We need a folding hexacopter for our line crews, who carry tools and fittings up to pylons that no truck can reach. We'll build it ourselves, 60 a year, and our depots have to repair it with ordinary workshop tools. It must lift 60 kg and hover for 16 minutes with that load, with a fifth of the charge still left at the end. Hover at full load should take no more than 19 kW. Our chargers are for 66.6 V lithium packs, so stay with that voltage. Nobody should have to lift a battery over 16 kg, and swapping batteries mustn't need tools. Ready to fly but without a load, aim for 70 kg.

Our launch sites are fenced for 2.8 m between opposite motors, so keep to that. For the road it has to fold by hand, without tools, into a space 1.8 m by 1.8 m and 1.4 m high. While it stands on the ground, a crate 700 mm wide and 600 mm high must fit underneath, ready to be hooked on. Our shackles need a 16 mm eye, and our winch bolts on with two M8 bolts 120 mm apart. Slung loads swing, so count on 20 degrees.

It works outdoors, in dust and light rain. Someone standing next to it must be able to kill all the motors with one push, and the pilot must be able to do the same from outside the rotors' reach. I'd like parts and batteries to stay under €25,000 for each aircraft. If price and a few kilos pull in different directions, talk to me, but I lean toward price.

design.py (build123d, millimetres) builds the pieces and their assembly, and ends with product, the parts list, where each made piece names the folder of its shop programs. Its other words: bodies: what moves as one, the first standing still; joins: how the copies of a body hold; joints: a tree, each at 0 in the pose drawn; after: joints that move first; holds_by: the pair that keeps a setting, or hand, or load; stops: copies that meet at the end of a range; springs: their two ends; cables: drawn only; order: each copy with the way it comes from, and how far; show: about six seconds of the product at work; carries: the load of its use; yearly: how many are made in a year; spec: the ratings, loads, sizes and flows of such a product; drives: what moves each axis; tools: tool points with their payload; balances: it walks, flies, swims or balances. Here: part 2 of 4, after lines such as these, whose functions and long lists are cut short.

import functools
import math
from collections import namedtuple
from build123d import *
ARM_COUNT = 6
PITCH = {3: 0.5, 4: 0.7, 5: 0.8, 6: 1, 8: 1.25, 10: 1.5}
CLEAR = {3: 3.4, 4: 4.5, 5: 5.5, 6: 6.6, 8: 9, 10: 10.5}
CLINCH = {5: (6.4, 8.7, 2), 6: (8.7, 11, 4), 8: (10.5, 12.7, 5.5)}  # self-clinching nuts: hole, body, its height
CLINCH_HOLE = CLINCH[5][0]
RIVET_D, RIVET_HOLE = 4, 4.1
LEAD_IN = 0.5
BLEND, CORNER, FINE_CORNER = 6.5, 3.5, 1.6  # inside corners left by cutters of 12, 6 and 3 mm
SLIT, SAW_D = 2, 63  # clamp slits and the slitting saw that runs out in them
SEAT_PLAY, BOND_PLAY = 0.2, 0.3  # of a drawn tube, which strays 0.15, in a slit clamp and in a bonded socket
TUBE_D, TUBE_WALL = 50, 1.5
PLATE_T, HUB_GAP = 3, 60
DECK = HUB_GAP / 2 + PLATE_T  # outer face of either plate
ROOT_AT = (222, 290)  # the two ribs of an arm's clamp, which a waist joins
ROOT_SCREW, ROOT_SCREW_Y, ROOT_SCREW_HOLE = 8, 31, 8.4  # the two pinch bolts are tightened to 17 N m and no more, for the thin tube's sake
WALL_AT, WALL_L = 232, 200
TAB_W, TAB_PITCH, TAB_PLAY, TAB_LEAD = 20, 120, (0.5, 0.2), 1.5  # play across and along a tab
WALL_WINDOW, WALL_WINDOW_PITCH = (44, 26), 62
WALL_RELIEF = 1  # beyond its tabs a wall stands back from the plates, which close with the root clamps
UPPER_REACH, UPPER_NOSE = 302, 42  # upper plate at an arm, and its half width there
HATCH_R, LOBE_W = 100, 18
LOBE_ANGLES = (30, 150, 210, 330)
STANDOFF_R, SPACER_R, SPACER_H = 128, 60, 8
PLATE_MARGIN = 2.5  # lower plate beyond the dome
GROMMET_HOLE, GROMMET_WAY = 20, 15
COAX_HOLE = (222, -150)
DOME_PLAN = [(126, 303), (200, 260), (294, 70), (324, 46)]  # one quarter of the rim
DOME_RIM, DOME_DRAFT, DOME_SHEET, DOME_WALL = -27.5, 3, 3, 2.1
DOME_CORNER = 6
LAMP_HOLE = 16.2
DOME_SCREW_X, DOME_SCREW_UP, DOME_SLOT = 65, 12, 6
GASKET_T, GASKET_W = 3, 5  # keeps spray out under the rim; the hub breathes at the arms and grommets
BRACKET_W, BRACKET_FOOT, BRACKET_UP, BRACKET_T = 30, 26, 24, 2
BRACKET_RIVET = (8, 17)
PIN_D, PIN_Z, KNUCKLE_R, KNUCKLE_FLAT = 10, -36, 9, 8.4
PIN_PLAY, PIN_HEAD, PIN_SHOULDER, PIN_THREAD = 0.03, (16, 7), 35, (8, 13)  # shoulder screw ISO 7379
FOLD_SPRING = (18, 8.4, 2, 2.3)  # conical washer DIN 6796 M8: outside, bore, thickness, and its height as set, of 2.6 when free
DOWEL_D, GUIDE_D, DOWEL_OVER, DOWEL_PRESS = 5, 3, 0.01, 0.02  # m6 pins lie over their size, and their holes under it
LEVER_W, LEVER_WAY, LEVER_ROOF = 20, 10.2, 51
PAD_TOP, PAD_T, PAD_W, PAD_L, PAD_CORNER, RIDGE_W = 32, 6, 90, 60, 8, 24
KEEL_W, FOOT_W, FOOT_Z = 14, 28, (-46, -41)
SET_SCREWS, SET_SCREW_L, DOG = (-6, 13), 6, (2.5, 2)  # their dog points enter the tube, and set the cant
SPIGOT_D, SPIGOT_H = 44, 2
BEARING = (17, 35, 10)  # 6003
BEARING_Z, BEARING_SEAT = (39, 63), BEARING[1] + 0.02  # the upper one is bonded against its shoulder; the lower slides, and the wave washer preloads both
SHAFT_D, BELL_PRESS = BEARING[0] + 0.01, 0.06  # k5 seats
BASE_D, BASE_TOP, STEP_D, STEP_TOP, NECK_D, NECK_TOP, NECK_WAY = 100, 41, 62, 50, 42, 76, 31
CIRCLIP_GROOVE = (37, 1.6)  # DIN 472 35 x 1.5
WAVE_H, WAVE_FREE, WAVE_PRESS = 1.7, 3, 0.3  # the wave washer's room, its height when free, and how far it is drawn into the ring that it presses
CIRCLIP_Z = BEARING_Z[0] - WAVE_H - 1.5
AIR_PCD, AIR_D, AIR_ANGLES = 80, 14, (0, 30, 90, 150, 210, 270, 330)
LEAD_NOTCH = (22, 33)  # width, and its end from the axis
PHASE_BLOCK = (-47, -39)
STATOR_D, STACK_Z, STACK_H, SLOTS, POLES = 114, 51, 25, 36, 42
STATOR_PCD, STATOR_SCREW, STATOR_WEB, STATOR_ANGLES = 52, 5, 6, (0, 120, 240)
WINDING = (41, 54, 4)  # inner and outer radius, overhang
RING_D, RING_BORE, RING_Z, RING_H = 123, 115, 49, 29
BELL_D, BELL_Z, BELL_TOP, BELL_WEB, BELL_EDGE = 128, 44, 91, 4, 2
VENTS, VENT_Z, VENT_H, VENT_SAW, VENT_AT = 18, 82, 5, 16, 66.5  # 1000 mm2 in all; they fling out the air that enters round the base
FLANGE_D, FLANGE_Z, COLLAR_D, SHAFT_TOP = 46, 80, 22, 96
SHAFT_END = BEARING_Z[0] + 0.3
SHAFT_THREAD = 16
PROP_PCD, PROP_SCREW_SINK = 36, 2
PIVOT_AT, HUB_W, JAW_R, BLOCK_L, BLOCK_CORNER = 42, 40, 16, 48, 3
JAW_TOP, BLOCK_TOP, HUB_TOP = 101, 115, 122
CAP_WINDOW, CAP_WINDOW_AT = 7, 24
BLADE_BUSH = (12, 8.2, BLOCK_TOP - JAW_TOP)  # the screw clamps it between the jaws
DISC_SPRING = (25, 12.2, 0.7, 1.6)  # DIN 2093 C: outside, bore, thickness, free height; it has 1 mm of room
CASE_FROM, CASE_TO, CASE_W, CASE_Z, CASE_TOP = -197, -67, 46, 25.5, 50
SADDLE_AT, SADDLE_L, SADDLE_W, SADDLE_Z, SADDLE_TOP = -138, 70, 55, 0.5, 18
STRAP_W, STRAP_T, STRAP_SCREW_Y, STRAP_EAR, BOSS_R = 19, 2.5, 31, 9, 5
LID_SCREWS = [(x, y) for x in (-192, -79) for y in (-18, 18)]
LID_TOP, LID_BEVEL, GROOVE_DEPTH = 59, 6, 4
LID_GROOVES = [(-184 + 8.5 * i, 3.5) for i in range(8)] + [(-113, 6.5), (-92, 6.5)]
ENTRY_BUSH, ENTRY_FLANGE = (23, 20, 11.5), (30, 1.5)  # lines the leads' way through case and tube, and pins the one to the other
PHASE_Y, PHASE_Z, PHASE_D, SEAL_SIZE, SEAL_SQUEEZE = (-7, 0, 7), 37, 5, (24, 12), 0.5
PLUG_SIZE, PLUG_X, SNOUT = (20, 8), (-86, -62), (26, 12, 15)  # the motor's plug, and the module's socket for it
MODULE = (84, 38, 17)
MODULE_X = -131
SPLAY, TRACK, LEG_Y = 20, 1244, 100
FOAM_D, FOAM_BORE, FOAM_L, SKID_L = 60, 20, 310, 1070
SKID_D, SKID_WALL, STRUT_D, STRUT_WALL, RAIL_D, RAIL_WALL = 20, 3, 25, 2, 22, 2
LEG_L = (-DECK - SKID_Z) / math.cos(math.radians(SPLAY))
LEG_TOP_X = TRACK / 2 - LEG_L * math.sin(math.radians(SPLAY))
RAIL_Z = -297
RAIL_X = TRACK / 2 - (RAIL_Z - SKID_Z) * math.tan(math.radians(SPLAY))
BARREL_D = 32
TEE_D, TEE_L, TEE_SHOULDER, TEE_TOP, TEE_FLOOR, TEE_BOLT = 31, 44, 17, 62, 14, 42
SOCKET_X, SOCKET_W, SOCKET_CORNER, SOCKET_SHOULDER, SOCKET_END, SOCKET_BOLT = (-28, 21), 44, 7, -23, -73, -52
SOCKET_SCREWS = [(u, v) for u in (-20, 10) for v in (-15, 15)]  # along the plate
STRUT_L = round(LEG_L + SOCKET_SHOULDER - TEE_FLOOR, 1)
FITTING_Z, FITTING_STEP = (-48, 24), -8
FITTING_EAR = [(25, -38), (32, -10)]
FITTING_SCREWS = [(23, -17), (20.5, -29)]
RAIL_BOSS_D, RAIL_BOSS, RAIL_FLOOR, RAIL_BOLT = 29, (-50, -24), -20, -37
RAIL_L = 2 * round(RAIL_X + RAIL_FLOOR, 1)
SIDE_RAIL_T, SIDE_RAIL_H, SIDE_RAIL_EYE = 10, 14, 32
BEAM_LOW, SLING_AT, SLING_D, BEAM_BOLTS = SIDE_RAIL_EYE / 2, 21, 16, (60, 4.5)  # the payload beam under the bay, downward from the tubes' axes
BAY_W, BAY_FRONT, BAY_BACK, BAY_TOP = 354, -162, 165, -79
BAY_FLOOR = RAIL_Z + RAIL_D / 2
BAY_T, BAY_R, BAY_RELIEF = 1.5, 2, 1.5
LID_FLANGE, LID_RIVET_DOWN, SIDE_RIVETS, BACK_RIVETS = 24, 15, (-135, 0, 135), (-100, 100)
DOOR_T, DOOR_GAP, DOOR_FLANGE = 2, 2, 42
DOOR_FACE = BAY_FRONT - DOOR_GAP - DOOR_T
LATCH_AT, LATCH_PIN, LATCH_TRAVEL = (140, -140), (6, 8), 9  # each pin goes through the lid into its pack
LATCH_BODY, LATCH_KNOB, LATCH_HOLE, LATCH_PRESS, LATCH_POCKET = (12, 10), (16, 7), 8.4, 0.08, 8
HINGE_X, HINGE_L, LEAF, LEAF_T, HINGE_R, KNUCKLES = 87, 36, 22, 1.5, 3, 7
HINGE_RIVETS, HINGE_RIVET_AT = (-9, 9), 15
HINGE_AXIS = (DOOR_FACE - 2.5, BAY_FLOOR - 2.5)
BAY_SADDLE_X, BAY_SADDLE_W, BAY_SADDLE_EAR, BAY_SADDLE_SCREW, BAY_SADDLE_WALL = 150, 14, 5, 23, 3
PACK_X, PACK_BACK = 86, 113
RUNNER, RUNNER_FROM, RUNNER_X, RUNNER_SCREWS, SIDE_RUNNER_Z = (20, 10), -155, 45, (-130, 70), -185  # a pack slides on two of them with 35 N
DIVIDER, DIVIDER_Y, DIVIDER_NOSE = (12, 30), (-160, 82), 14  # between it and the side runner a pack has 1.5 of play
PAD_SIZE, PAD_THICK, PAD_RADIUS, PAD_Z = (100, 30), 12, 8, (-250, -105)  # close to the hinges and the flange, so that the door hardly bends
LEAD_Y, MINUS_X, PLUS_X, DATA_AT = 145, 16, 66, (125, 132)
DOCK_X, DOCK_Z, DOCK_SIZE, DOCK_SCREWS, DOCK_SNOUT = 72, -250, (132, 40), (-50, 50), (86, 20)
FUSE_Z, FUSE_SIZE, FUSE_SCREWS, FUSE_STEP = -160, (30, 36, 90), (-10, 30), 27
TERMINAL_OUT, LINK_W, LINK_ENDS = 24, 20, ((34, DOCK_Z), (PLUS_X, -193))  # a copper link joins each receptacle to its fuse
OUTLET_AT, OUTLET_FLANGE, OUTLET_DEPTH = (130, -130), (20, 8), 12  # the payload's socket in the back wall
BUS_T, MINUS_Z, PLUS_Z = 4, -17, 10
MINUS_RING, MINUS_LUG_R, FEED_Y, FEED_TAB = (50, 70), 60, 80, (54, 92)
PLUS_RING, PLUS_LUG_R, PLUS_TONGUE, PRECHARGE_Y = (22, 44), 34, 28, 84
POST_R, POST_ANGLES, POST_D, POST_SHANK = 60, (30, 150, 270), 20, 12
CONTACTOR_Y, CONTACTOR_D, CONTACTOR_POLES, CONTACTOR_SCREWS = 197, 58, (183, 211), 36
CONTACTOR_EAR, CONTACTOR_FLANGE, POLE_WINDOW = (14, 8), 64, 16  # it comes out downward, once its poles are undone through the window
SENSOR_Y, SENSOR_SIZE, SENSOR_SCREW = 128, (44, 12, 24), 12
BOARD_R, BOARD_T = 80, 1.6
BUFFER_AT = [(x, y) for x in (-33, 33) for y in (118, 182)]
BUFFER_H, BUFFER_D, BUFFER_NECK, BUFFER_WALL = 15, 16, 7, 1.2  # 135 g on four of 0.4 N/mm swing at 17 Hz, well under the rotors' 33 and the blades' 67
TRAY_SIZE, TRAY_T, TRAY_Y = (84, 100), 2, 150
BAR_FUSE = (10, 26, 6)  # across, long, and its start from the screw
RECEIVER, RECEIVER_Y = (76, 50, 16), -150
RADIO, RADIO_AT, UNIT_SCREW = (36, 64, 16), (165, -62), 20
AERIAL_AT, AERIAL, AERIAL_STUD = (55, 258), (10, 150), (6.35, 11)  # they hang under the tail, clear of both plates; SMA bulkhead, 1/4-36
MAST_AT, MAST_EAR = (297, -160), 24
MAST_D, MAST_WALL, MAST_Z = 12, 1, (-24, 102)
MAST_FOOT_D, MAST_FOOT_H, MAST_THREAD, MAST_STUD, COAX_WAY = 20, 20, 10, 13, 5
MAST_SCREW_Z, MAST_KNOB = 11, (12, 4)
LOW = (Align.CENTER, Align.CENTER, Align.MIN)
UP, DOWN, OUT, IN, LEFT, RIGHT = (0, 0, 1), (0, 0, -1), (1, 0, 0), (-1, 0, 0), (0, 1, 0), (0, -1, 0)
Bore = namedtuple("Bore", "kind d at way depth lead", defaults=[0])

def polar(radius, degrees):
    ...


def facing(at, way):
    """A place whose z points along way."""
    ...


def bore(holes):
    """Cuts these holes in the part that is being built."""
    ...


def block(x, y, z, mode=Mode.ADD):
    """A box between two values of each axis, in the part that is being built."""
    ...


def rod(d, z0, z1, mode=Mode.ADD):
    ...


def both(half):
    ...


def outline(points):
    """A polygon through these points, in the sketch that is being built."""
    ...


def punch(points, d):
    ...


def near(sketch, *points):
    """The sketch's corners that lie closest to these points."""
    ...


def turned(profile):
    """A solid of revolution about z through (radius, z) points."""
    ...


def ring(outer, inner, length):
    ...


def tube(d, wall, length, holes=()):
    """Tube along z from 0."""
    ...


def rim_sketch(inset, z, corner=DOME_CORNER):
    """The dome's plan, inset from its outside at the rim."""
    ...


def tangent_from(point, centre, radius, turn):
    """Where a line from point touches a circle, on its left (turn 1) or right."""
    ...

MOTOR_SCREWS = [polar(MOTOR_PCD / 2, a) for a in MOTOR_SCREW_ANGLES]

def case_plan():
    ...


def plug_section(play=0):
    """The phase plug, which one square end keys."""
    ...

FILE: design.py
HEAT_SINK_HOLES = [*[Bore("flat", 6, (*at, LID_TOP), DOWN, 3.5) for at in LID_SCREWS], *[Bore("drill", CLEAR[3], (*at, LID_TOP), DOWN, LID_TOP - CASE_TOP) for at in LID_SCREWS]]


def make_heat_sink():
    with BuildPart() as sink:
        extrude(case_plan().moved(Pos(0, 0, CASE_TOP)), LID_TOP - CASE_TOP)
        for x, width in LID_GROOVES:
            block((x - width / 2, x + width / 2), both(CASE_W), (LID_TOP - GROOVE_DEPTH, LID_TOP), Mode.SUBTRACT)
        split(bisect_by=Plane((CASE_TO - LID_BEVEL, 0, LID_TOP), z_dir=(1, 0, 1)), keep=Keep.BOTTOM)
        bore(HEAT_SINK_HOLES)
    return sink.part


STRAP_HOLES = [Bore("tap through", 4, (0, y, -SADDLE_Z), DOWN, STRAP_EAR - SADDLE_Z) for y in both(STRAP_SCREW_Y)]


def make_controller_strap():
    r = TUBE_D / 2 + STRAP_T
    with BuildPart() as strap:
        with BuildSketch(Plane.YZ) as section:
            Circle(r)
            Rectangle(2 * (STRAP_SCREW_Y + BOSS_R), 2 * STRAP_EAR)
            with Locations((0, r - SADDLE_Z)):
                Rectangle(4 * r, 2 * r, mode=Mode.SUBTRACT)
            fillet(near(section, *[(y, -STRAP_EAR) for y in both(math.sqrt(r * r - STRAP_EAR**2))]), CORNER)
            Circle(TUBE_D / 2, mode=Mode.SUBTRACT)
        extrude(amount=STRAP_W / 2, both=True)
        bore(STRAP_HOLES)
    return strap.part


BASE_Z = PAD_TOP - SPIGOT_H
STATOR_SCREWS = [polar(STATOR_PCD / 2, a) for a in STATOR_ANGLES]
BEARING_TOP = BEARING_Z[1] + BEARING[2]
BASE_OUTSIDE = [(SPIGOT_D / 2 - LEAD_IN, BASE_Z), (SPIGOT_D / 2, BASE_Z + LEAD_IN), (SPIGOT_D / 2, PAD_TOP), (BASE_D / 2 - 1, PAD_TOP), (BASE_D / 2, PAD_TOP + 1), (BASE_D / 2, BASE_TOP),
                (STEP_D / 2, BASE_TOP), (STEP_D / 2, STEP_TOP), (NECK_D / 2 - 0.02, STEP_TOP), (NECK_D / 2 - 0.02, NECK_TOP - 1), (NECK_D / 2 - 1, NECK_TOP)]
BASE_INSIDE = [(BEARING_SEAT / 2 + LEAD_IN, BASE_Z), (BEARING_SEAT / 2, BASE_Z + LEAD_IN), (BEARING_SEAT / 2, BEARING_TOP), (NECK_WAY / 2, BEARING_TOP), (NECK_WAY / 2, NECK_TOP)]
BASE_HOLES = [*[Bore("tap through", 6, (*at, BASE_TOP), DOWN, BASE_TOP - PAD_TOP) for at in MOTOR_SCREWS],
              *[Bore("drill", AIR_D, (*polar(AIR_PCD / 2, a), BASE_TOP), DOWN, BASE_TOP - PAD_TOP) for a in AIR_ANGLES],
              *[Bore("tap", STATOR_SCREW, (*at, STEP_TOP), DOWN, 8) for at in STATOR_SCREWS]]


def make_motor_base():
    with BuildPart() as base:
        add(turned(BASE_OUTSIDE + BASE_INSIDE[::-1]))
        rod(CIRCLIP_GROOVE[0], CIRCLIP_Z, CIRCLIP_Z + CIRCLIP_GROOVE[1], Mode.SUBTRACT)
        with BuildSketch(Plane.XY.offset(PAD_TOP)):  # way for the phase leads
            with Locations((-LEAD_NOTCH[1] - 20, 0)):
                RectangleRounded(40, LEAD_NOTCH[0], 5.5)
        extrude(amount=BASE_TOP - PAD_TOP, mode=Mode.SUBTRACT)
        bore(BASE_HOLES)
    return base.part


PROP_SCREWS = [polar(PROP_PCD / 2, 45 + 90 * i) for i in range(4)]
WEB_Z, BELL_BORE = BELL_TOP - BELL_WEB, SHAFT_D - BELL_PRESS
BELL_OUTSIDE = [(BELL_D / 2 - 0.5, BELL_Z), (BELL_D / 2, BELL_Z + 0.5), (BELL_D / 2, BELL_TOP - BELL_EDGE), (BELL_D / 2 - BELL_EDGE, BELL_TOP)]
BELL_INSIDE = [(RING_D / 2 + 0.53, BELL_Z), (RING_D / 2 + 0.03, BELL_Z + 0.5), (RING_D / 2 + 0.03, RING_Z + RING_H), (RING_D / 2 - 0.5, RING_Z + RING_H), (RING_D / 2 - 0.5, WEB_Z),
               (BELL_BORE / 2 + LEAD_IN, WEB_Z), (BELL_BORE / 2, WEB_Z + LEAD_IN), (BELL_BORE / 2, BELL_TOP)]
BELL_HOLES = [Bore("drill", CLEAR[6], (*at, BELL_TOP), DOWN, BELL_WEB) for at in PROP_SCREWS]


def make_motor_bell():
    with BuildPart() as bell:
        add(turned(BELL_OUTSIDE + BELL_INSIDE[::-1]))
        with Locations((0, 0, VENT_Z)), PolarLocations(VENT_AT, VENTS):
            Cylinder(VENT_SAW / 2, VENT_H, align=LOW, mode=Mode.SUBTRACT)
        bore(BELL_HOLES)
    return bell.part


SHAFT_R = SHAFT_D / 2
SHAFT_OUTSIDE = [(SHAFT_R - LEAD_IN, SHAFT_END), (SHAFT_R, SHAFT_END + LEAD_IN), (SHAFT_R, BEARING_TOP), (COLLAR_D / 2, BEARING_TOP), (COLLAR_D / 2, FLANGE_Z), (FLANGE_D / 2, FLANGE_Z),
                 (FLANGE_D / 2, WEB_Z), (SHAFT_R, WEB_Z), (SHAFT_R, SHAFT_TOP - LEAD_IN), (SHAFT_R - LEAD_IN, SHAFT_TOP)]
SHAFT_HOLES = [Bore("tap through", 6, (*at, WEB_Z), DOWN, WEB_Z - FLANGE_Z) for at in PROP_SCREWS]
SHAFT_BORE = 8 - PITCH[8]


def make_motor_shaft():
    with BuildPart() as shaft:
        add(turned([(0, SHAFT_END), *SHAFT_OUTSIDE, (0, SHAFT_TOP)]))
        rod(SHAFT_BORE, SHAFT_END, SHAFT_TOP, Mode.SUBTRACT)
        rod(8, SHAFT_END, SHAFT_END + SHAFT_THREAD, Mode.SUBTRACT)  # M8 for the retaining screw
        bore(SHAFT_HOLES)
    return shaft.part


BEARING_SPACER = (21, BEARING[0] + 0.2, BEARING_Z[1] - BEARING_Z[0] - BEARING[2])


def make_bearing_spacer():
    return ring(*BEARING_SPACER)


def hub_plan(z):
    """Both jaws of a propeller hub: round at the pivots, widest at the screws."""
    with BuildSketch(Plane.XY.offset(z)) as plan:
        corner = (BLOCK_L / 2, HUB_W / 2)
        touch = tangent_from(corner, (PIVOT_AT, 0), JAW_R, 1)
        quarter = [touch, corner]
        half = quarter + [(-x, y) for x, y in quarter[::-1]]
        outline(half + [(-x, -y) for x, y in half])
        with Locations(*[(x, 0) for x in both(PIVOT_AT)]):
            Circle(JAW_R)
    return plan.sketch


PROP_HUB_HOLES = [Bore("bore", BEARING[0] + 0.06, (0, 0, BLOCK_TOP), DOWN, BLOCK_TOP - BELL_TOP),
                  *[Bore("drill", CLEAR[6], (*at, BLOCK_TOP), DOWN, BLOCK_TOP - BELL_TOP) for at in PROP_SCREWS],
                  *[Bore("tap through", 8, (x, 0, JAW_TOP), DOWN, JAW_TOP - BELL_TOP) for x in both(PIVOT_AT)]]
HUB_CAP_HOLES = [Bore("drill", 12, (0, 0, HUB_TOP), DOWN, HUB_TOP - BLOCK_TOP, LEAD_IN),
                 *[Bore("drill", CAP_WINDOW, (x, 0, HUB_TOP), DOWN, HUB_TOP - BLOCK_TOP) for x in both(CAP_WINDOW_AT)],
                 *[Bore("flat", 11, (*at, HUB_TOP), DOWN, PROP_SCREW_SINK) for at in PROP_SCREWS],
                 *[Bore("drill", CLEAR[6], (*at, HUB_TOP), DOWN, HUB_TOP - BLOCK_TOP) for at in PROP_SCREWS],
                 *[Bore("drill", 8.2, (x, 0, HUB_TOP), DOWN, HUB_TOP - BLOCK_TOP) for x in both(PIVOT_AT)]]


def make_propeller_hub():
    with BuildPart() as hub:
        extrude(hub_plan(BELL_TOP), JAW_TOP - BELL_TOP)
        with BuildSketch(Plane.XY.offset(JAW_TOP)):  # its corners stop the folding blades
            RectangleRounded(BLOCK_L, HUB_W, BLOCK_CORNER)
        extrude(amount=BLOCK_TOP - JAW_TOP)
        bore(PROP_HUB_HOLES)
    return hub.part


def make_hub_cap():
    with BuildPart() as cap:
        extrude(hub_plan(BLOCK_TOP), HUB_TOP - BLOCK_TOP)
        bore(HUB_CAP_HOLES)
    return cap.part


def make_blade_bush():
    return ring(*BLADE_BUSH)


# ======== Hub


def around(point, turns=range(0, 360, 60)):
    """A point of the plan, repeated about the centre."""
    return [tuple(Vector(*point).rotate(Axis.Z, a))[:2] for a in turns]


def mirrored(x, y):
    return [(x, y), (-x, y), (-x, -y), (x, -y)]


ROOT_SCREWS, PINCH_BOLTS = ([p for x in ROOT_AT for p in around((x, y))] for y in both(ROOT_SCREW_Y))
STANDOFFS = [polar(STANDOFF_R, a) for a in LOBE_ANGLES]
SPACERS = [polar(SPACER_R, a) for a in LOBE_ANGLES]
POSTS = [polar(POST_R, a) for a in POST_ANGLES]
LEG_SCREWS = [p for u, v in SOCKET_SCREWS for p in mirrored(LEG_TOP_X + u, LEG_Y + v)]
BRACKET_Y = DOME_PLAN[0][1] - DOME_WALL / math.cos(math.radians(DOME_DRAFT)) + (DOME_RIM + HUB_GAP / 2) * math.tan(math.radians(DOME_DRAFT))  # the panel's inside, at the plate
BRACKET_RIVETS = [p for dx in both(BRACKET_RIVET[0]) for p in mirrored(DOME_SCREW_X + dx, BRACKET_Y - BRACKET_RIVET[1])]
POWER_HOLES = [(s * x, LEAD_Y) for x in (MINUS_X, PLUS_X) for s in (-1, 1)]
DATA_HOLES = [(x, DATA_AT[1]) for x in both(DATA_AT[0])]
COAX_HOLES = [(x, COAX_HOLE[1]) for x in both(COAX_HOLE[0])]
MASTS = [(x, MAST_AT[1]) for x in both(MAST_AT[0])]
RADIOS = [(x, RADIO_AT[1]) for x in both(RADIO_AT[0])]
AERIALS = [(x, AERIAL_AT[1]) for x in both(AERIAL_AT[0])]
UNIT_SCREWS = [(x, RECEIVER_Y) for x in both(UNIT_SCREW)] + [(x, y + dy) for x, y in RADIOS for dy in both(UNIT_SCREW)]
CONTACTOR_EARS = [(x, CONTACTOR_Y) for x in both(CONTACTOR_SCREWS)]


def plate_cutouts():
    """What both hub plates have."""
    punch(ROOT_SCREWS + PINCH_BOLTS, ROOT_SCREW_HOLE)
    punch(STANDOFFS, CLEAR[4])
    punch(DATA_HOLES, GROMMET_HOLE)
    with PolarLocations(WALL_AT, ARM_COUNT, 30), GridLocations(0, TAB_PITCH, 1, 2):
        Rectangle(PLATE_T + TAB_PLAY[0], TAB_W + TAB_PLAY[1], mode=Mode.SUBTRACT)


def make_lower_plate():
    with BuildPart() as plate:
        with BuildSketch():
            add(rim_sketch(-PLATE_MARGIN, 0, DOME_CORNER + PLATE_MARGIN))
            with Locations((0, MAST_AT[1])):  # ears for the masts
                SlotCenterToCenter(2 * MAST_AT[0], MAST_EAR)
            plate_cutouts()
            punch(LEG_SCREWS + POSTS + CONTACTOR_EARS, CLEAR[5])
            punch(BRACKET_RIVETS, RIVET_HOLE)
            punch(POWER_HOLES + COAX_HOLES, GROMMET_HOLE)
            punch(MASTS, CLEAR[MAST_THREAD])
            punch(AERIALS, CLEAR[6])
            punch([(0, CONTACTOR_Y)], CONTACTOR_D + 1)
        extrude(amount=PLATE_T)
    return plate.part


def make_upper_plate():
    flat = WALL_AT + 12
    shoulder = (flat - UPPER_NOSE / 2) / math.cos(math.radians(30))
    corners = [(shoulder, -UPPER_NOSE), (UPPER_REACH, -UPPER_NOSE), (UPPER_REACH, UPPER_NOSE), (shoulder, UPPER_NOSE)]
    with BuildPart() as plate:
        with BuildSketch() as plan:
            outline([around(p, [a])[0] for a in range(0, 360, 60) for p in corners])
            fillet(plan.vertices(), 6)
            with BuildSketch(mode=Mode.SUBTRACT) as hatch:  # four lobes reach in to carry the supply board
                Circle(HATCH_R)
                with Locations(*[Rot(0, 0, a) * Pos(SPACER_R + HATCH_R / 2, 0) for a in LOBE_ANGLES]):
                    SlotCenterToCenter(HATCH_R, LOBE_W, mode=Mode.SUBTRACT)
                fillet([v for v in hatch.vertices() if math.hypot(v.X, v.Y) > HATCH_R - 1 and abs(v.Y) > 1], 6)
            with PolarLocations(205, ARM_COUNT, 30):  # lightening
                SlotOverall(110, 22, rotation=90, mode=Mode.SUBTRACT)
            with Locations((0, CONTACTOR_Y)):
                SlotCenterToCenter(CONTACTOR_POLES[1] - CONTACTOR_POLES[0], POLE_WINDOW, rotation=90, mode=Mode.SUBTRACT)
            plate_cutouts()
            punch(SPACERS, CLEAR[3])
            punch(BUFFER_AT, BUFFER_NECK)
            punch(UNIT_SCREWS, CLEAR[3])
        extrude(amount=PLATE_T)
    return plate.part


def make_side_wall():
    with BuildPart() as wall:
        with BuildSketch() as flat:
            Rectangle(WALL_L, HUB_GAP - 2 * WALL_RELIEF)
            Rectangle(TAB_PITCH, HUB_GAP)
            with GridLocations(TAB_PITCH, 0, 2, 1):
                Rectangle(TAB_W, 2 * DECK)
            chamfer([v for v in flat.vertices() if abs(v.Y) > HUB_GAP / 2 + 1], TAB_LEAD)
            with GridLocations(WALL_WINDOW_PITCH, 0, 3, 1):
                SlotOverall(*WALL_WINDOW, mode=Mode.SUBTRACT)
        extrude(amount=PLATE_T)
    return wall.part


def make_dome_gasket():
    with BuildPart() as gasket:
        extrude(rim_sketch(DOME_WALL - GASKET_W, 0, DOME_CORNER + GASKET_W - DOME_WALL), GASKET_T, dir=UP)
        extrude(rim_sketch(DOME_WALL, 0, DOME_CORNER - DOME_WALL), GASKET_T, dir=UP, mode=Mode.SUBTRACT)
    return gasket.part


def bent_section(points, t, r):
    """Sheet of thickness t on the left of a line through points (the outside of its bends), in the sketch being built."""
    runs = [(Vector(b) - Vector(a)).normalized() for a, b in zip(points, points[1:])]
    lefts = [Vector(-v.Y, v.X) for v in runs]
    shifts = [lefts[0], *[(a + b) / (1 + a.dot(b)) for a, b in zip(lefts, lefts[1:])], lefts[-1]]
    inside = [tuple(Vector(p) + s * t)[:2] for p, s in zip(points, shifts)]
    with BuildSketch() as section:
        outline([*points, *inside[::-1]])
        fillet(near(section, *points[1:-1]), r + t)
        fillet(near(section, *inside[1:-1]), r)
    return section.sketch


BRACKET_SCREW_UP = DOME_SCREW_UP + Vector(BRACKET_Y - DOME_PLAN[0][1], DOME_RIM + HUB_GAP / 2).dot(Vector(polar(1, 90 - DOME_DRAFT)))
BRACKET_FACE = Rot(90 - DOME_DRAFT, 0, 0)


def make_dome_bracket():
    with BuildPart() as bracket:
        section = bent_section([polar(BRACKET_UP, 90 - DOME_DRAFT), (0, 0), (BRACKET_FOOT, 0)], BRACKET_T, BRACKET_T)
        extrude(Plane.YZ * section, BRACKET_W / 2, both=True)
        bore([Bore("drill", RIVET_HOLE, (x, BRACKET_RIVET[1], 0), UP, BRACKET_T) for x in both(BRACKET_RIVET[0])])
        with Locations(BRACKET_FACE * Pos(0, BRACKET_SCREW_UP)):
            Cylinder(CLINCH_HOLE / 2, 3 * BRACKET_T, mode=Mode.SUBTRACT)
    return bracket.part


MINUS_LUGS, PLUS_LUGS = around((MINUS_LUG_R, 0)), around((PLUS_LUG_R, 0))
FEED_LUGS = [(x, FEED_Y) for x in both(MINUS_X)]
MINUS_BAR_HOLES = [Bore("drill", CLINCH[d][0], (*at, BUS_T), DOWN, BUS_T) for d, points in ((6, MINUS_LUGS), (8, FEED_LUGS)) for at in points]
PLUS_BAR_HOLES = [*[Bore("drill", CLINCH[6][0], (*at, BUS_T), DOWN, BUS_T) for at in PLUS_LUGS],
                  *[Bore("tap through", 4, (0, y, BUS_T), DOWN, BUS_T) for y in (PRECHARGE_Y, SENSOR_Y + SENSOR_SCREW)]]


def make_minus_bar():
    with BuildPart() as bar:
        with BuildSketch():
            Circle(MINUS_RING[1])
            with Locations((0, FEED_TAB[1] / 2)):
                RectangleRounded(*FEED_TAB, 6)
            Circle(MINUS_RING[0], mode=Mode.SUBTRACT)
            with Locations(*POSTS):
                Circle(POST_D / 2 + 6)
            punch(POSTS, POST_SHANK + 0.4)
        extrude(amount=BUS_T)
        bore(MINUS_BAR_HOLES)
    return bar.part


def make_plus_bar():
    with BuildPart() as bar:
        with BuildSketch():
            Circle(PLUS_RING[1])
            with Locations((0, CONTACTOR_POLES[0] / 2)):  # the tongue to the contactor
                SlotCenterToCenter(CONTACTOR_POLES[0] - 4, PLUS_TONGUE, rotation=90)
            with Locations(*[Rot(0, 0, a) * Pos(POST_R / 2, 0) for a in POST_ANGLES]):
                SlotCenterToCenter(POST_R, POST_D - 2)
            Circle(PLUS_RING[0], mode=Mode.SUBTRACT)
            punch(POSTS, CLEAR[5])
            punch([(0, CONTACTOR_POLES[0])], CLEAR[8])
        extrude(amount=BUS_T)
        bore(PLUS_BAR_HOLES)
    return bar.part


POST_H, POST_STEP, POST_THREAD = PLUS_Z + HUB_GAP / 2, MINUS_Z + HUB_GAP / 2, 13
POST_OUTSIDE = [(POST_D / 2, 0), (POST_D / 2, POST_STEP), (POST_SHANK / 2, POST_STEP), (POST_SHANK / 2, POST_H - 0.7), (POST_SHANK / 2 - LEAD_IN, POST_H - 0.2)]
POST_COLLAR = (POST_D, POST_SHANK + 0.3, PLUS_Z - MINUS_Z - BUS_T)


def make_bus_post():
    with BuildPart() as post:
        add(turned([(0, 0), *POST_OUTSIDE, (0, POST_OUTSIDE[-1][1])]))
        bore([Bore("tap", 5, (0, 0, 0), UP, POST_THREAD), Bore("tap", 5, (0, 0, POST_OUTSIDE[-1][1]), DOWN, POST_THREAD)])
    return post.part


def make_bus_collar():
    return ring(*POST_COLLAR)


def make_supply_board():
    with BuildPart() as board:
        with BuildSketch():
            Circle(BOARD_R)
            punch(SPACERS, 3.2)
        extrude(amount=BOARD_T)
    return board.part


PILOT_SCREWS = [(x, y) for x in both(15) for y in both(38)]


def make_avionics_tray():
    with BuildPart() as tray:
        with BuildSketch():
            RectangleRounded(*TRAY_SIZE, 6)
            punch([(x, y - TRAY_Y) for x, y in BUFFER_AT], BUFFER_NECK)
            punch(PILOT_SCREWS, CLEAR[3])
            SlotOverall(50, 24, rotation=90, mode=Mode.SUBTRACT)
        extrude(amount=TRAY_T)
    return tray.part


MAST_FLOOR = MAST_Z[0] + HUB_GAP / 2
MAST_TIP, STUD_R, STUD_NECK = -MAST_STUD - PLATE_T, MAST_THREAD / 2, MAST_THREAD / 2 - 1.1
MAST_FOOT_OUTSIDE = [(STUD_R - 1, MAST_TIP), (STUD_R, MAST_TIP + 1), (STUD_R, -2.5), (STUD_NECK, -2.5), (STUD_NECK, 0),
                     (MAST_FOOT_D / 2, 0), (MAST_FOOT_D / 2, MAST_FOOT_H - 3), (MAST_D / 2 + 1, MAST_FOOT_H)]
MAST_FOOT_HOLES = [Bore("tap through", 4, (MAST_FOOT_D / 2, 0, MAST_SCREW_Z), IN, (MAST_FOOT_D - MAST_D) / 2 + 0.5)]
MAST_HOLES = [Bore("drill", 4.1, (MAST_D / 2, 0, MAST_SCREW_Z - MAST_FLOOR), IN, 2 * MAST_WALL)]  # the screw's tip clocks the mast, and with it the compass


def make_mast_foot():
    with BuildPart() as foot:
        add(turned([(COAX_WAY / 2, MAST_TIP), *MAST_FOOT_OUTSIDE, (COAX_WAY / 2, MAST_FOOT_H)]))  # hollow stud M10
        bore([Bore("flat", MAST_D + 0.1, (0, 0, MAST_FOOT_H), DOWN, MAST_FOOT_H - MAST_FLOOR), *MAST_FOOT_HOLES])
    return foot.part


def make_mast():
    return tube(MAST_D, MAST_WALL, MAST_Z[1] - MAST_Z[0], MAST_HOLES)


# ======== Undercarriage


def cross_hole(d, z, way=RIGHT):
    """For an M4 bolt through a round of diameter d on the z axis."""
    return Bore("drill", 4.2, (-way[0] * d / 2, -way[1] * d / 2, z), way, d)


STRUT_HOLES = [cross_hole(STRUT_D, z - TEE_FLOOR) for z in (TEE_BOLT, LEG_L + SOCKET_BOLT)]
SKID_HOLES = [cross_hole(SKID_D, SKID_L / 2 + y, IN) for y in both(LEG_Y)]
CROSS_TUBE_HOLES = [cross_hole(RAIL_D, RAIL_L / 2 + x, OUT) for x in both(RAIL_X + RAIL_BOLT)]


def make_strut():
    return tube(STRUT_D, STRUT_WALL, STRUT_L, STRUT_HOLES)


def make_skid():
    return tube(SKID_D, SKID_WALL, SKID_L, SKID_HOLES)


def make_cross_tube():
    return tube(RAIL_D, RAIL_WALL, RAIL_L, CROSS_TUBE_HOLES)


def make_skid_sleeve():
    return ring(FOAM_D, FOAM_BORE, FOAM_L)


TEE_HOLES = [Bore("bore", STRUT_D + BOND_PLAY, (0, 0, TEE_TOP), DOWN, TEE_TOP - TEE_FLOOR, LEAD_IN), Bore("bore", SKID_D + BOND_PLAY, (0, TEE_L / 2, 0), RIGHT, TEE_L, LEAD_IN),
             cross_hole(TEE_D - 1, TEE_BOLT), cross_hole(TEE_D, 0, IN)]


def make_skid_tee():
    with BuildPart() as tee:
        with BuildSketch(Plane.XZ):
            Circle(TEE_D / 2)
            Rectangle(TEE_D, TEE_SHOULDER, align=(Align.CENTER, Align.MIN))
        extrude(amount=TEE_L / 2, both=True)
        rod(TEE_D - 1, TEE_SHOULDER, TEE_TOP)
        bore(TEE_HOLES)
    return tee.part


UPRIGHT = Rot(0, SPLAY, 0)  # the aircraft's own directions, as a leg's pieces see them
SOCKET_HOLES = [Bore("bore", STRUT_D + BOND_PLAY, (0, 0, SOCKET_END), UP, SOCKET_SHOULDER - SOCKET_END, LEAD_IN), Bore("drill", 16, (0, 0, SOCKET_SHOULDER), UP, 3 - SOCKET_SHOULDER),
                cross_hole(BARREL_D, SOCKET_BOLT), *[Bore("tap", 5, (UPRIGHT * Pos(u, v, 0)).position, -Plane(UPRIGHT).z_dir, 11) for u, v in SOCKET_SCREWS]]


def make_leg_socket():
    with BuildPart() as socket:
        with BuildSketch(Plane.XY.offset(SOCKET_SHOULDER)):
            with Locations((sum(SOCKET_X) / 2, 0)):
                RectangleRounded(SOCKET_X[1] - SOCKET_X[0], SOCKET_W, SOCKET_CORNER)
        extrude(amount=-2 * SOCKET_SHOULDER)
        split(bisect_by=Plane(UPRIGHT), keep=Keep.BOTTOM)  # the face on the lower plate
        rod(BARREL_D, SOCKET_END, SOCKET_SHOULDER)
        bore(SOCKET_HOLES)
    return socket.part


RAIL_WAY = Plane(UPRIGHT).x_dir
FITTING_HOLES = [Bore("bore", STRUT_D + SEAT_PLAY, (0, 0, FITTING_Z[0]), UP, FITTING_Z[1] - FITTING_Z[0], LEAD_IN),
                 Bore("bore", RAIL_D + BOND_PLAY, RAIL_WAY * RAIL_BOSS[0], RAIL_WAY, RAIL_FLOOR - RAIL_BOSS[0], LEAD_IN),
                 Bore("drill", 4.2, (UPRIGHT * Pos(RAIL_BOLT, 0, RAIL_BOSS_D / 2)).position, -Plane(UPRIGHT).z_dir, RAIL_BOSS_D),
                 *[Bore("drill", CLEAR[4], (x, KEEL_W / 2, z), RIGHT, (KEEL_W - SLIT) / 2) for x, z in FITTING_SCREWS],
                 *[Bore("tap through", 4, (x, -KEEL_W / 2, z), LEFT, (KEEL_W - SLIT) / 2) for x, z in FITTING_SCREWS]]


def make_rail_fitting():
    r = BARREL_D / 2
    with BuildPart() as fitting:
        with BuildSketch(Plane.XY.offset(FITTING_Z[0])) as section:
            Circle(r)
            Rectangle(2 * r + 1, KEEL_W, align=(Align.MIN, Align.CENTER))
            fillet(near(section, *[(math.sqrt(r * r - KEEL_W**2 / 4), y) for y in both(KEEL_W / 2)]), BLEND)
        extrude(amount=FITTING_Z[1] - FITTING_Z[0])
        for s in (-1, 1):  # flats for the clamp screws
            block((r, 40), (s * KEEL_W / 2, s * r), FITTING_Z, Mode.SUBTRACT)
        with BuildSketch(Plane.XZ) as ear:
            outline([(-r, FITTING_Z[0]), (r, FITTING_Z[0]), *FITTING_EAR, (r, FITTING_EAR[-1][1]), (r, FITTING_Z[1]), (-r, FITTING_Z[1])])
            fillet(near(ear, (r, FITTING_EAR[-1][1])), CORNER)
        extrude(amount=r + 1, both=True, mode=Mode.INTERSECT)
        with BuildPart():  # the shoulder that the boss stands on
            block((-40, 0), both(r), (FITTING_STEP, FITTING_Z[1]))
            split(bisect_by=Plane(RAIL_WAY * RAIL_BOSS[1], z_dir=RAIL_WAY))
        with Locations(facing(RAIL_WAY * RAIL_BOSS[0], RAIL_WAY)):
            Cylinder(RAIL_BOSS_D / 2, RAIL_BOSS[1] - RAIL_BOSS[0], align=LOW)
        block((STRUT_D / 2 - 2, 40), both(SLIT / 2), FITTING_Z, Mode.SUBTRACT)
        bore(FITTING_HOLES)
    return fitting.part

def make_side_rail():
    with BuildPart() as rail:
        with BuildSketch() as plan:
            Rectangle(SIDE_RAIL_H, 2 * LEG_Y)
            with GridLocations(0, 2 * LEG_Y, 1, 2):
                Circle(SIDE_RAIL_EYE / 2)
            fillet([v for v in plan.vertices() if abs(v.X) < SIDE_RAIL_H], 12)
            punch([(0, y) for y in both(LEG_Y)], RAIL_D + BOND_PLAY)
        extrude(amount=SIDE_RAIL_T)
    return rail.part


def make_payload_beam():
    """It hangs on both cross tubes, its x downward: an eye for a sling's shackle under the rotors' centre, and two holes M8 for a winch or a box."""
    top = -SIDE_RAIL_H / 2
    with BuildPart() as beam:
        with BuildSketch() as plan:
            with GridLocations(0, 2 * LEG_Y, 1, 2):
                Circle(SIDE_RAIL_EYE / 2)
            with Locations((top, 0)):
                Rectangle(BEAM_LOW - top, 2 * LEG_Y, align=(Align.MIN, Align.CENTER))
            with Locations((SLING_AT, 0)):
                Circle(SLING_D)
            fillet(near(plan, *[(x, y) for x, far in ((top, LEG_Y - SIDE_RAIL_H), (BEAM_LOW, SLING_D)) for y in both(far)]), 6)
            punch([(0, y) for y in both(LEG_Y)], RAIL_D + BOND_PLAY)
            punch([(SLING_AT, 0)], SLING_D)
            punch([(BEAM_BOLTS[1], y) for y in both(BEAM_BOLTS[0])], CLEAR[8])
        extrude(amount=SIDE_RAIL_T)
    return beam.part


# ======== Battery bay

BAY_H = BAY_TOP - BAY_FLOOR
BAY_BEND = BAY_R + BAY_T
LID_W, LID_BACK = BAY_W - 2 * BAY_T, BAY_BACK - BAY_T
RIVET_Z = BAY_TOP - LID_RIVET_DOWN
SADDLE_SCREWS = [p for dy in both(BAY_SADDLE_SCREW) for p in mirrored(BAY_SADDLE_X, LEG_Y + dy)]
HINGE_RIVET_X = [x + dx for x in both(HINGE_X) for dx in HINGE_RIVETS]
FLOOR_RIVETS = [(x, HINGE_AXIS[0] + HINGE_RIVET_AT) for x in HINGE_RIVET_X]
DOOR_RIVET_Z = HINGE_AXIS[1] + HINGE_RIVET_AT
DOCK_BOLTS = [(x + dx, DOCK_Z) for x in both(DOCK_X) for dx in DOCK_SCREWS]
FUSE_BOLTS = [(x, FUSE_Z + dz) for x in both(PLUS_X) for dz in FUSE_SCREWS]
RUNNER_XS = [x + dx for x in both(PACK_X) for dx in both(RUNNER_X)]
FLOOR_SCREWS = [(x, y) for x in (*RUNNER_XS, 0) for y in RUNNER_SCREWS]
BEAM_SLOT = (SIDE_RAIL_T + 1, 26)  # for the payload beam's eyes
LATCHES = [(x, LATCH_AT[1]) for x in both(LATCH_AT[0])]
FLOOR_HOLES = [(at, d) for d, points in ((CLINCH_HOLE, SADDLE_SCREWS), (RIVET_HOLE, FLOOR_RIVETS), (CLEAR[4], FLOOR_SCREWS)) for at in points]
SIDE_HOLES = [*[((y, RIVET_Z), RIVET_HOLE) for y in SIDE_RIVETS], *[((y, SIDE_RUNNER_Z), CLEAR[4]) for y in RUNNER_SCREWS]]
BACK_HOLES = [*[(at, RIVET_HOLE) for at in ((x, RIVET_Z) for x in BACK_RIVETS)], *[(at, CLEAR[5]) for at in DOCK_BOLTS], *[(at, CLEAR[4]) for at in FUSE_BOLTS], (OUTLET_AT, LAMP_HOLE)]


def pan(width, back, z, height):
    """A sheet at z, open at the front, with both sides and the back bent by height (down if negative)."""
    up = math.copysign(1, height)
    stop = back - BAY_BEND
    with BuildPart() as sheet:
        sides = [(-width / 2, z + height), (-width / 2, z), (width / 2, z), (width / 2, z + height)][::int(up)]
        extrude(Plane.XZ.offset(-BAY_FRONT) * bent_section(sides, BAY_T, BAY_R), stop - BAY_RELIEF - BAY_FRONT, dir=LEFT)
        rear = [(stop - 2 * BAY_RELIEF, z), (back, z), (back, z + height)][::int(up)]
        extrude(Plane.YZ * bent_section(rear, BAY_T, BAY_R), width / 2 - BAY_BEND - BAY_RELIEF, both=True)
    return sheet.part


def make_bay_tub():
    with BuildPart() as tub:
        add(pan(BAY_W, BAY_BACK, BAY_FLOOR, BAY_H))
        bore([Bore("drill", d, (*at, BAY_FLOOR), UP, BAY_T) for at, d in FLOOR_HOLES])
        bore([Bore("drill", d, (-BAY_W / 2, *at), OUT, BAY_W) for at, d in SIDE_HOLES])
        bore([Bore("drill", d, (x, BAY_BACK, z), RIGHT, BAY_T) for (x, z), d in BACK_HOLES])
        with BuildSketch(Plane.XY.offset(BAY_FLOOR)), GridLocations(0, 2 * LEG_Y, 1, 2):
            RectangleRounded(*BEAM_SLOT, 1)
        extrude(amount=BAY_T, mode=Mode.SUBTRACT)
    return tub.part


LID_HOLES = [*[(at, CLEAR[LATCH_PIN[0]]) for at in LATCHES], *[(at, GROMMET_HOLE) for at in POWER_HOLES + DATA_HOLES]]


def make_bay_lid():
    with BuildPart() as lid:
        add(pan(LID_W, LID_BACK, BAY_TOP, -LID_FLANGE))
        bore([Bore("drill", d, (*at, BAY_TOP), DOWN, BAY_T) for at, d in LID_HOLES])
        bore([Bore("drill", RIVET_HOLE, (-BAY_W / 2, y, RIVET_Z), OUT, BAY_W) for y in SIDE_RIVETS])
        bore([Bore("drill", RIVET_HOLE, (x, LID_BACK, RIVET_Z), RIGHT, BAY_T) for x in BACK_RIVETS])
    return lid.part


DOOR_TOP, DOOR_LOW = BAY_TOP + DOOR_T, BAY_FLOOR + 1
LATCH_HOLES = [Bore("ream", LATCH_HOLE, (*at, DOOR_TOP), DOWN, DOOR_T) for at in LATCHES]


def make_bay_door():
    with BuildPart() as door:
        section = bent_section([(DOOR_FACE + DOOR_FLANGE, DOOR_TOP), (DOOR_FACE, DOOR_TOP), (DOOR_FACE, DOOR_LOW)], DOOR_T, DOOR_T)
        extrude(Plane.YZ * section, BAY_W / 2, both=True)
        bore(LATCH_HOLES)
        bore([Bore("drill", RIVET_HOLE, (x, DOOR_FACE, DOOR_RIVET_Z), LEFT, DOOR_T) for x in HINGE_RIVET_X])
    return door.part


SADDLE_FACE = RAIL_D / 2 - 0.4  # short of the bay's floor, so that the screws squeeze the tube
BAY_SADDLE_HOLES = [Bore("drill", CLEAR[5], (0, y, SADDLE_FACE), DOWN, BAY_SADDLE_EAR) for y in both(BAY_SADDLE_SCREW)]


def make_bay_saddle():
    r = RAIL_D / 2 + BAY_SADDLE_WALL
    with BuildPart() as saddle:
        with BuildSketch(Plane.YZ) as section:
            Circle(r)
            Rectangle(2 * r, r, align=(Align.CENTER, Align.MIN))
            with Locations((0, SADDLE_FACE - BAY_SADDLE_EAR)):
                Rectangle(2 * BAY_SADDLE_SCREW + 14, r, align=(Align.CENTER, Align.MIN))
            fillet(near(section, *[(y, SADDLE_FACE - BAY_SADDLE_EAR) for y in both(r)]), CORNER)
            with Locations((0, SADDLE_FACE)):
                Rectangle(8 * r, 2 * r, align=(Align.CENTER, Align.MIN), mode=Mode.SUBTRACT)
            with Locations((0, r / 2)):
                SlotCenterToCenter(r, RAIL_D, rotation=90, mode=Mode.SUBTRACT)
        extrude(amount=BAY_SADDLE_W / 2, both=True)
        bore(BAY_SADDLE_HOLES)
    return saddle.part


RUNNER_L = PACK_BACK - RUNNER_FROM
RUNNER_HOLES = [Bore("tap through", 4, (0, RUNNER[1] / 2, y - RUNNER_FROM), RIGHT, RUNNER[1]) for y in RUNNER_SCREWS]


def make_pack_runner():
    """Along z from the middle of its bevel, which leads the pack in; its +y face lies on the sheet."""
    with BuildPart() as runner:
        block(both(RUNNER[0] / 2), both(RUNNER[1] / 2), (-RUNNER[1], RUNNER_L))
        split(bisect_by=Plane((0, 0, 0), z_dir=(0, 1, 1)))
        bore(RUNNER_HOLES)
    return runner.part


def make_door_pad():
    with BuildPart() as pad:
        with BuildSketch():
            RectangleRounded(*PAD_SIZE, PAD_RADIUS)
        extrude(amount=PAD_THICK)
    return pad.part


DIVIDER_HOLES = [Bore("tap", 4, (y, 0, DIVIDER[0] / 2), LEFT, 10) for y in RUNNER_SCREWS]


def make_pack_guide():
    """Flat, with its x along the bay; it bridges the payload beam's front eye."""
    (front, back), high = DIVIDER_Y, DIVIDER[1]
    with BuildPart() as guide:
        with BuildSketch():
            outline([(front, 0), (back, 0), (back, high), (front + DIVIDER_NOSE, high), (front, high - DIVIDER_NOSE)])
            punch([(-LEG_Y, RAIL_Z - BAY_FLOOR - BAY_T)], SIDE_RAIL_EYE + 4)
        extrude(amount=DIVIDER[0])
        bore(DIVIDER_HOLES)
    return guide.part


LINK_RUN = Vector(LINK_ENDS[1]) - Vector(LINK_ENDS[0])


def make_fuse_link():
    with BuildPart() as link:
        with BuildSketch():
            with Locations((LINK_RUN.length / 2, 0)):
                SlotCenterToCenter(LINK_RUN.length, LINK_W)
            punch([(0, 0), (LINK_RUN.length, 0)], CLEAR[8])
        extrude(amount=BUS_T)
    return link.part


# ======== Bought parts

BUTTON_HEAD = {3: (5.7, 1.65, 2), 4: (7.6, 2.2, 2.5), 5: (9.5, 2.75, 3), 6: (10.5, 3.3, 4), 8: (14, 4.4, 5)}  # ISO 7380: head, its height, key
CAP_HEAD = {3: (5.5, 2.5), 4: (7, 3), 5: (8.5, 4), 6: (10, 5), 8: (13, 6)}  # ISO 4762: head, key
FUSE_TAB = (8, 0.8)
LUGS = {6: (11, 2, 20.5, 6.8, 4.8, 9), 8: (16, 2.4, 31, 10.6, 8.2, 15)}  # by stud: palm, its thickness, reach, tube, bore, barrel
LOCK_NUTS = {4: (7, 3.2, 5), 8: (13, 6.8, 9.2), 10: (16, 8.4, 11.4)}  # ISO 10511: across flats, the hexagon's height, and over all
CLINCH_SHANK = 0.9
RIVET_HEAD, RIVET_BULB = (8.4, 1.7), (5.8, 4)
BEARING_RINGS = (22.8, 23.3)
COAX_SLEEVE = (COAX_WAY + 0.2, 3.2, MAST_FLOOR - MAST_TIP)
SHAFT_WASHER = (21, 8.4, 4)  # DIN 7349 M8
LAMP_BEZEL, LAMP_LENS, LAMP_BARREL = (18, 2), (10.5, 3.8), 26
STOP_COLLAR, STOP_HEAD, STOP_RISE, STOP_DEPTH, STOP_TRAVEL = (20, 5), (30, 14), 27, 28, 4


def shank(d, length):
    tip = 0.6 * PITCH[d]
    return [(d / 2, 0), (d / 2, tip - length), (d / 2 - tip, -length), (0, -length)]


def key_socket(key, top, depth):
    with BuildSketch(Plane.XY.offset(top)) as hexagon:
        RegularPolygon(key / 2, 6, major_radius=False)
    return hexagon.sketch, -depth


@functools.cache
def button_screw(d, length):
    head, high, key = BUTTON_HEAD[d]
    with BuildPart() as screw:
        with BuildSketch(Plane.XZ):
            with BuildLine():
                Polyline((head / 2, 0.15 * high), (head / 2, 0), *shank(d, length), (0, high), (0.22 * head, high))
                ThreePointArc((0.22 * head, high), (0.39 * head, 0.67 * high), (head / 2, 0.15 * high))
            make_face()
        revolve(axis=Axis.Z)
        extrude(*key_socket(key, high, 0.6 * high), mode=Mode.SUBTRACT)
    return screw.part


@functools.cache
def cap_screw(d, length):
    head, key = CAP_HEAD[d]
    with BuildPart() as screw:
        add(turned([(0, d), (head / 2 - d / 10, d), (head / 2, 0.9 * d), (head / 2, 0), *shank(d, length)]))
        extrude(*key_socket(key, d, 0.55 * d), mode=Mode.SUBTRACT)
    return screw.part


def make_set_screw():
    dog, thread = DOG[0] / 2, SET_SCREW_L - DOG[1]
    with BuildPart() as screw:
        add(turned([(0, 0), (2, 0), (2, 0.4 - thread), (1.6, -thread), (dog, -thread), (dog, -SET_SCREW_L), (0, -SET_SCREW_L)]))
        extrude(*key_socket(2, 0, 1.5), mode=Mode.SUBTRACT)
    return screw.part


def make_fold_pin():
    (head, high), (thread, length), r = PIN_HEAD, PIN_THREAD, (PIN_D - PIN_PLAY) / 2
    with BuildPart() as pin:
        add(turned([(0, high), (head / 2 - 0.7, high), (head / 2, high - 0.7), (head / 2, 0), (r, 0), (r, -PIN_SHOULDER), *[(x, z - PIN_SHOULDER) for x, z in shank(thread, length)]]))
        extrude(*key_socket(5, high, 4.2), mode=Mode.SUBTRACT)
    return pin.part


def make_fold_spring():
    """As set, standing on its outer edge."""
    outer, inner, thick, high = FOLD_SPRING
    return turned([(outer / 2, 0), (outer / 2, thick), (inner / 2, high), (inner / 2, high - thick)])


def make_entry_bush():
    """From under its flange."""
    (outer, inner, length), (flange, thick) = ENTRY_BUSH, ENTRY_FLANGE
    return turned([(inner / 2, thick), (flange / 2, thick), (flange / 2, 0), (outer / 2 + 0.02, 0), (outer / 2 + 0.02, thick - length + 0.5), (outer / 2 - 0.5, thick - length), (inner / 2, thick - length)])


def hexagon(across, height, thread):
    with BuildPart() as piece:
        with BuildSketch():
            RegularPolygon(across / 2, 6, major_radius=False)
            Circle(thread / 2, mode=Mode.SUBTRACT)
        extrude(amount=height)
    return piece.part


def standoff(across, height, thread, depth):
    with BuildPart() as piece:
        with BuildSketch():
            RegularPolygon(across / 2, 6, major_radius=False, rotation=30)
        extrude(amount=height)
        bore([Bore("flat", thread, (0, 0, 0), UP, depth), Bore("flat", thread, (0, 0, height), DOWN, depth)])
    return piece.part


@functools.cache
def lock_nut(d):
    across, body, high = LOCK_NUTS[d]
    with BuildPart() as nut:
        add(hexagon(across, body, d))
        add(ring(0.94 * across, d, high))
    return nut.part


@functools.cache
def clinch_nut(d):
    hole, body, high = CLINCH[d]
    return turned([(d / 2, -CLINCH_SHANK), (hole / 2, -CLINCH_SHANK), (hole / 2, 0), (body / 2, 0), (body / 2, high), (d / 2, high)])


def blind_rivet(grip):
    (head, crown), (bulb, tail), r = RIVET_HEAD, RIVET_BULB, RIVET_D / 2
    return turned([(0, 0.5), (1.2, 0.5), (1.2, crown), (0.32 * head, 0.8 * crown), (head / 2, 0.6), (head / 2, 0), (r, 0), (r, -grip), (bulb / 2, -grip - 0.5), (bulb / 2, -grip - tail / 2), (r, -grip - tail), (0, -grip - tail)])


def make_thumb_screw():
    r, high = MAST_KNOB[0] / 2, MAST_KNOB[1]
    with BuildPart() as screw:
        add(turned([(0, high), (r - 0.5, high), (r, high - 0.5), (r, 0), *shank(4, 6)]))
        with PolarLocations(r + 0.2, 18):
            Cylinder(0.6, 2 * high + 2, mode=Mode.SUBTRACT)
    return screw.part


def make_door_latch():
    """The plunger's body, from the top of the sheet that it is clinched in."""
    (d, high), way, seat = LATCH_BODY, LATCH_PIN[0] / 2 + 0.05, (LATCH_HOLE + LATCH_PRESS) / 2
    return turned([(way, -DOOR_T), (seat - 0.3, -DOOR_T), (seat, 0.3 - DOOR_T), (seat, 0), (d / 2, 0), (d / 2, high), (way, high)])


def make_latch_pin():
    (d, reach), (knob, high), seat = LATCH_PIN, LATCH_KNOB, LATCH_BODY[1]
    tip = -DOOR_T - reach
    return turned([(0, tip), (d / 2 - 1, tip), (d / 2, tip + 1), (d / 2, seat), (LATCH_BODY[0] / 2, seat), (knob / 2, seat + 3), (knob / 2, seat + high - 1), (knob / 2 - 1, seat + high), (0, seat + high)])


def dowel(d):
    r = (d + DOWEL_OVER) / 2
    return turned([(0, 0), (r - 0.2, 0), (r, 0.8), (r, LEVER_W - 0.3), (r - 0.3, LEVER_W), (0, LEVER_W)])


def circlip(groove, width, thickness, gap):
    """Seated in its groove; a negative width lies inside the groove's diameter, as in a bore."""
    with BuildPart() as clip:
        with BuildSketch():
            for r, mode in zip(sorted((groove / 2 + width, groove / 2), reverse=True), (Mode.ADD, Mode.SUBTRACT)):
                Circle(r, mode=mode)
            Rectangle(gap, groove, align=(Align.CENTER, Align.MAX), mode=Mode.SUBTRACT)
        extrude(amount=thickness)
    return clip.part


def make_wave_washer():
    def crest(radius, wave=(WAVE_H + WAVE_PRESS - 0.4) / 2):
        return Edge.make_spline([(*polar(radius, a), wave + wave * math.cos(math.radians(3 * a))) for a in range(0, 360, 10)], periodic=True)

    with BuildPart() as washer:
        extrude(Face.make_surface_from_curves(crest(14.5), crest(17.3)), 0.4, dir=UP)
    return washer.part


def make_disc_spring():
    """Unloaded, standing on its inner edge."""
    outer, inner, thick, high = DISC_SPRING
    return turned([(inner / 2, 0), (outer / 2, high - thick), (outer / 2, high), (inner / 2, thick)])


def grommet(panel_t, hole=GROMMET_HOLE, way=GROMMET_WAY):
    flange = hole / 2 + 2.5
    return turned([(way / 2, 2), (flange - 0.8, 2), (flange, 1), (flange, 0), (hole / 2, 0), (hole / 2, -panel_t), (flange, -panel_t), (flange, -panel_t - 1), (flange - 0.8, -panel_t - 2), (way / 2, -panel_t - 2)])


def cable_lug(stud):
    palm, thick, reach, tube_d, way, barrel = LUGS[stud]
    with BuildPart() as lug:
        with BuildSketch():
            Circle(palm / 2)
            Rectangle(palm / 2 + 0.5, palm, align=(Align.MIN, Align.CENTER))
            Circle(stud / 2 + 0.2, mode=Mode.SUBTRACT)
        extrude(amount=thick)
        with BuildSketch(Plane.YZ.offset(palm / 2 + 0.5)), Locations((0, thick / 2)):
            RectangleRounded(palm, thick, thick / 5)
        with BuildSketch(Plane.YZ.offset(reach - barrel)), Locations((0, tube_d / 2)):
            RectangleRounded(tube_d, tube_d, tube_d / 2 - 0.1)
        loft()
        extrude(lug.faces().sort_by(Axis.X)[-1], barrel)
        bore([Bore("flat", way, (reach, 0, tube_d / 2), IN, barrel)])
    return lug.part


def make_stator():
    with BuildPart() as stator:
        add(turned([(NECK_D / 2, STEP_TOP), (STEP_D / 2 + 5, STEP_TOP), (STEP_D / 2 + 5, STACK_Z), (STEP_D / 2 + 2, STACK_Z + STACK_H), (STEP_D / 2 + 2, STEP_TOP + STATOR_WEB), (NECK_D / 2, STEP_TOP + STATOR_WEB)]))
        block(PHASE_BLOCK, both(LEAD_NOTCH[0] / 2 - 1), (PAD_TOP + 1, STACK_Z))  # where the phase leads meet the windings
        bore([Bore("drill", CLEAR[STATOR_SCREW], (*at, STEP_TOP), UP, STATOR_WEB) for at in STATOR_SCREWS])
        with BuildSketch(Plane.XY.offset(STACK_Z)) as stack:
            Circle(STATOR_D / 2)
            Circle(STEP_D / 2 + 2, mode=Mode.SUBTRACT)
            with PolarLocations(STATOR_D / 2, SLOTS, 180 / SLOTS):
                Rectangle(5, 2, mode=Mode.SUBTRACT)
        with BuildSketch(Plane.XY.offset(STACK_Z - WINDING[2])) as coils:  # one on each tooth
            with PolarLocations(sum(WINDING[:2]) / 2, SLOTS):
                Rectangle(WINDING[1] - WINDING[0], 6.6)
        add([Solid.extrude(face, (0, 0, STACK_H + more)) for sketch, more in ((stack, 0), (coils, 2 * WINDING[2])) for face in sketch.sketch.faces()])
    return stator.part


def make_magnet_ring():
    with BuildPart() as magnets:
        add(ring(RING_D, RING_BORE, RING_H))
        with Locations((0, 0, RING_H / 2)), PolarLocations(RING_BORE / 2, POLES):
            Box(4.4, 1.4, RING_H, mode=Mode.SUBTRACT)
    return magnets.part


def housing(size, screws=(), thread=3):
    """A bought unit that stands on z = 0, with tapped holes in its underside."""
    with BuildPart() as unit:
        with BuildSketch():
            RectangleRounded(*size[:2], 4)
        extrude(amount=size[2])
        bore([Bore("flat", thread, (*at, 0), UP, 2 * thread) for at in screws])
    return unit.part


def make_motor_controller():
    """In its place under the heat sink, with the socket for the motor's plug at its outer end."""
    end = MODULE_X + MODULE[0] / 2
    with BuildPart() as module:
        add(housing(MODULE).moved(Pos(MODULE_X, 0, CASE_TOP - MODULE[2])))
        block((end, end + SNOUT[2]), both(SNOUT[0] / 2), [PHASE_Z + dz for dz in both(SNOUT[1] / 2)])
        extrude(Plane.YZ.offset(PLUG_X[0]) * Pos(0, PHASE_Z) * plug_section(0.2), SNOUT[2], dir=OUT, mode=Mode.SUBTRACT)
    return module.part


def make_phase_plug():
    with BuildPart() as plug:
        extrude(plug_section(), PLUG_X[1] - PLUG_X[0])
        chamfer(plug.faces().sort_by(Axis.Z)[0].edges(), 1)
    return plug.part


RECEIVER_SCREWS, RADIO_SCREWS = [(x, 0) for x in both(UNIT_SCREW)], [(0, y) for y in both(UNIT_SCREW)]
CONTACTOR_H = PLUS_Z + DECK
CONTACTOR_THREADS = [*[Bore("flat", 5, (x, 0, 0), DOWN, CONTACTOR_EAR[1]) for x in both(CONTACTOR_SCREWS)], *[Bore("flat", 8, (0, y - CONTACTOR_Y, CONTACTOR_H), DOWN, 14) for y in CONTACTOR_POLES]]


def make_contactor():
    """From the face of its flange, which lies under the lower plate."""
    with BuildPart() as contactor:
        rod(CONTACTOR_D, 0, CONTACTOR_H - 3)
        with BuildSketch():
            Circle(CONTACTOR_FLANGE / 2)
            SlotCenterToCenter(2 * CONTACTOR_SCREWS, CONTACTOR_EAR[0])
        extrude(amount=-CONTACTOR_EAR[1])
        with Locations(*[(0, y - CONTACTOR_Y, 0) for y in CONTACTOR_POLES]):
            Cylinder(9, CONTACTOR_H, align=LOW)
        bore(CONTACTOR_THREADS)
    return contactor.part


def make_current_sensor():
    """From the top of the bar that passes through it."""
    w, deep, high = SENSOR_SIZE
    with BuildPart() as sensor:
        block(both(w / 2), both(deep / 2), (-BUS_T / 2 - high / 2, high / 2 - BUS_T / 2))
        block(both(6), (0, SENSOR_SCREW + 6), (0, 2))
        block(both(PLUS_TONGUE / 2 + 0.5), both(deep / 2), (-BUS_T - 0.5, 0), Mode.SUBTRACT)
        bore([Bore("drill", CLEAR[4], (0, SENSOR_SCREW, 0), UP, 2)])
    return sensor.part


def make_precharge_fuse():
    (tab, thick), (across, length, start) = FUSE_TAB, BAR_FUSE
    with BuildPart() as holder:
        rod(tab, 0, thick)
        block(both(tab / 2), (0, start), (0, thick))
        block(both(across / 2), (start, start + length), (0, across))
        bore([Bore("drill", CLEAR[4], (0, 0, 0), UP, thick)])
    return holder.part
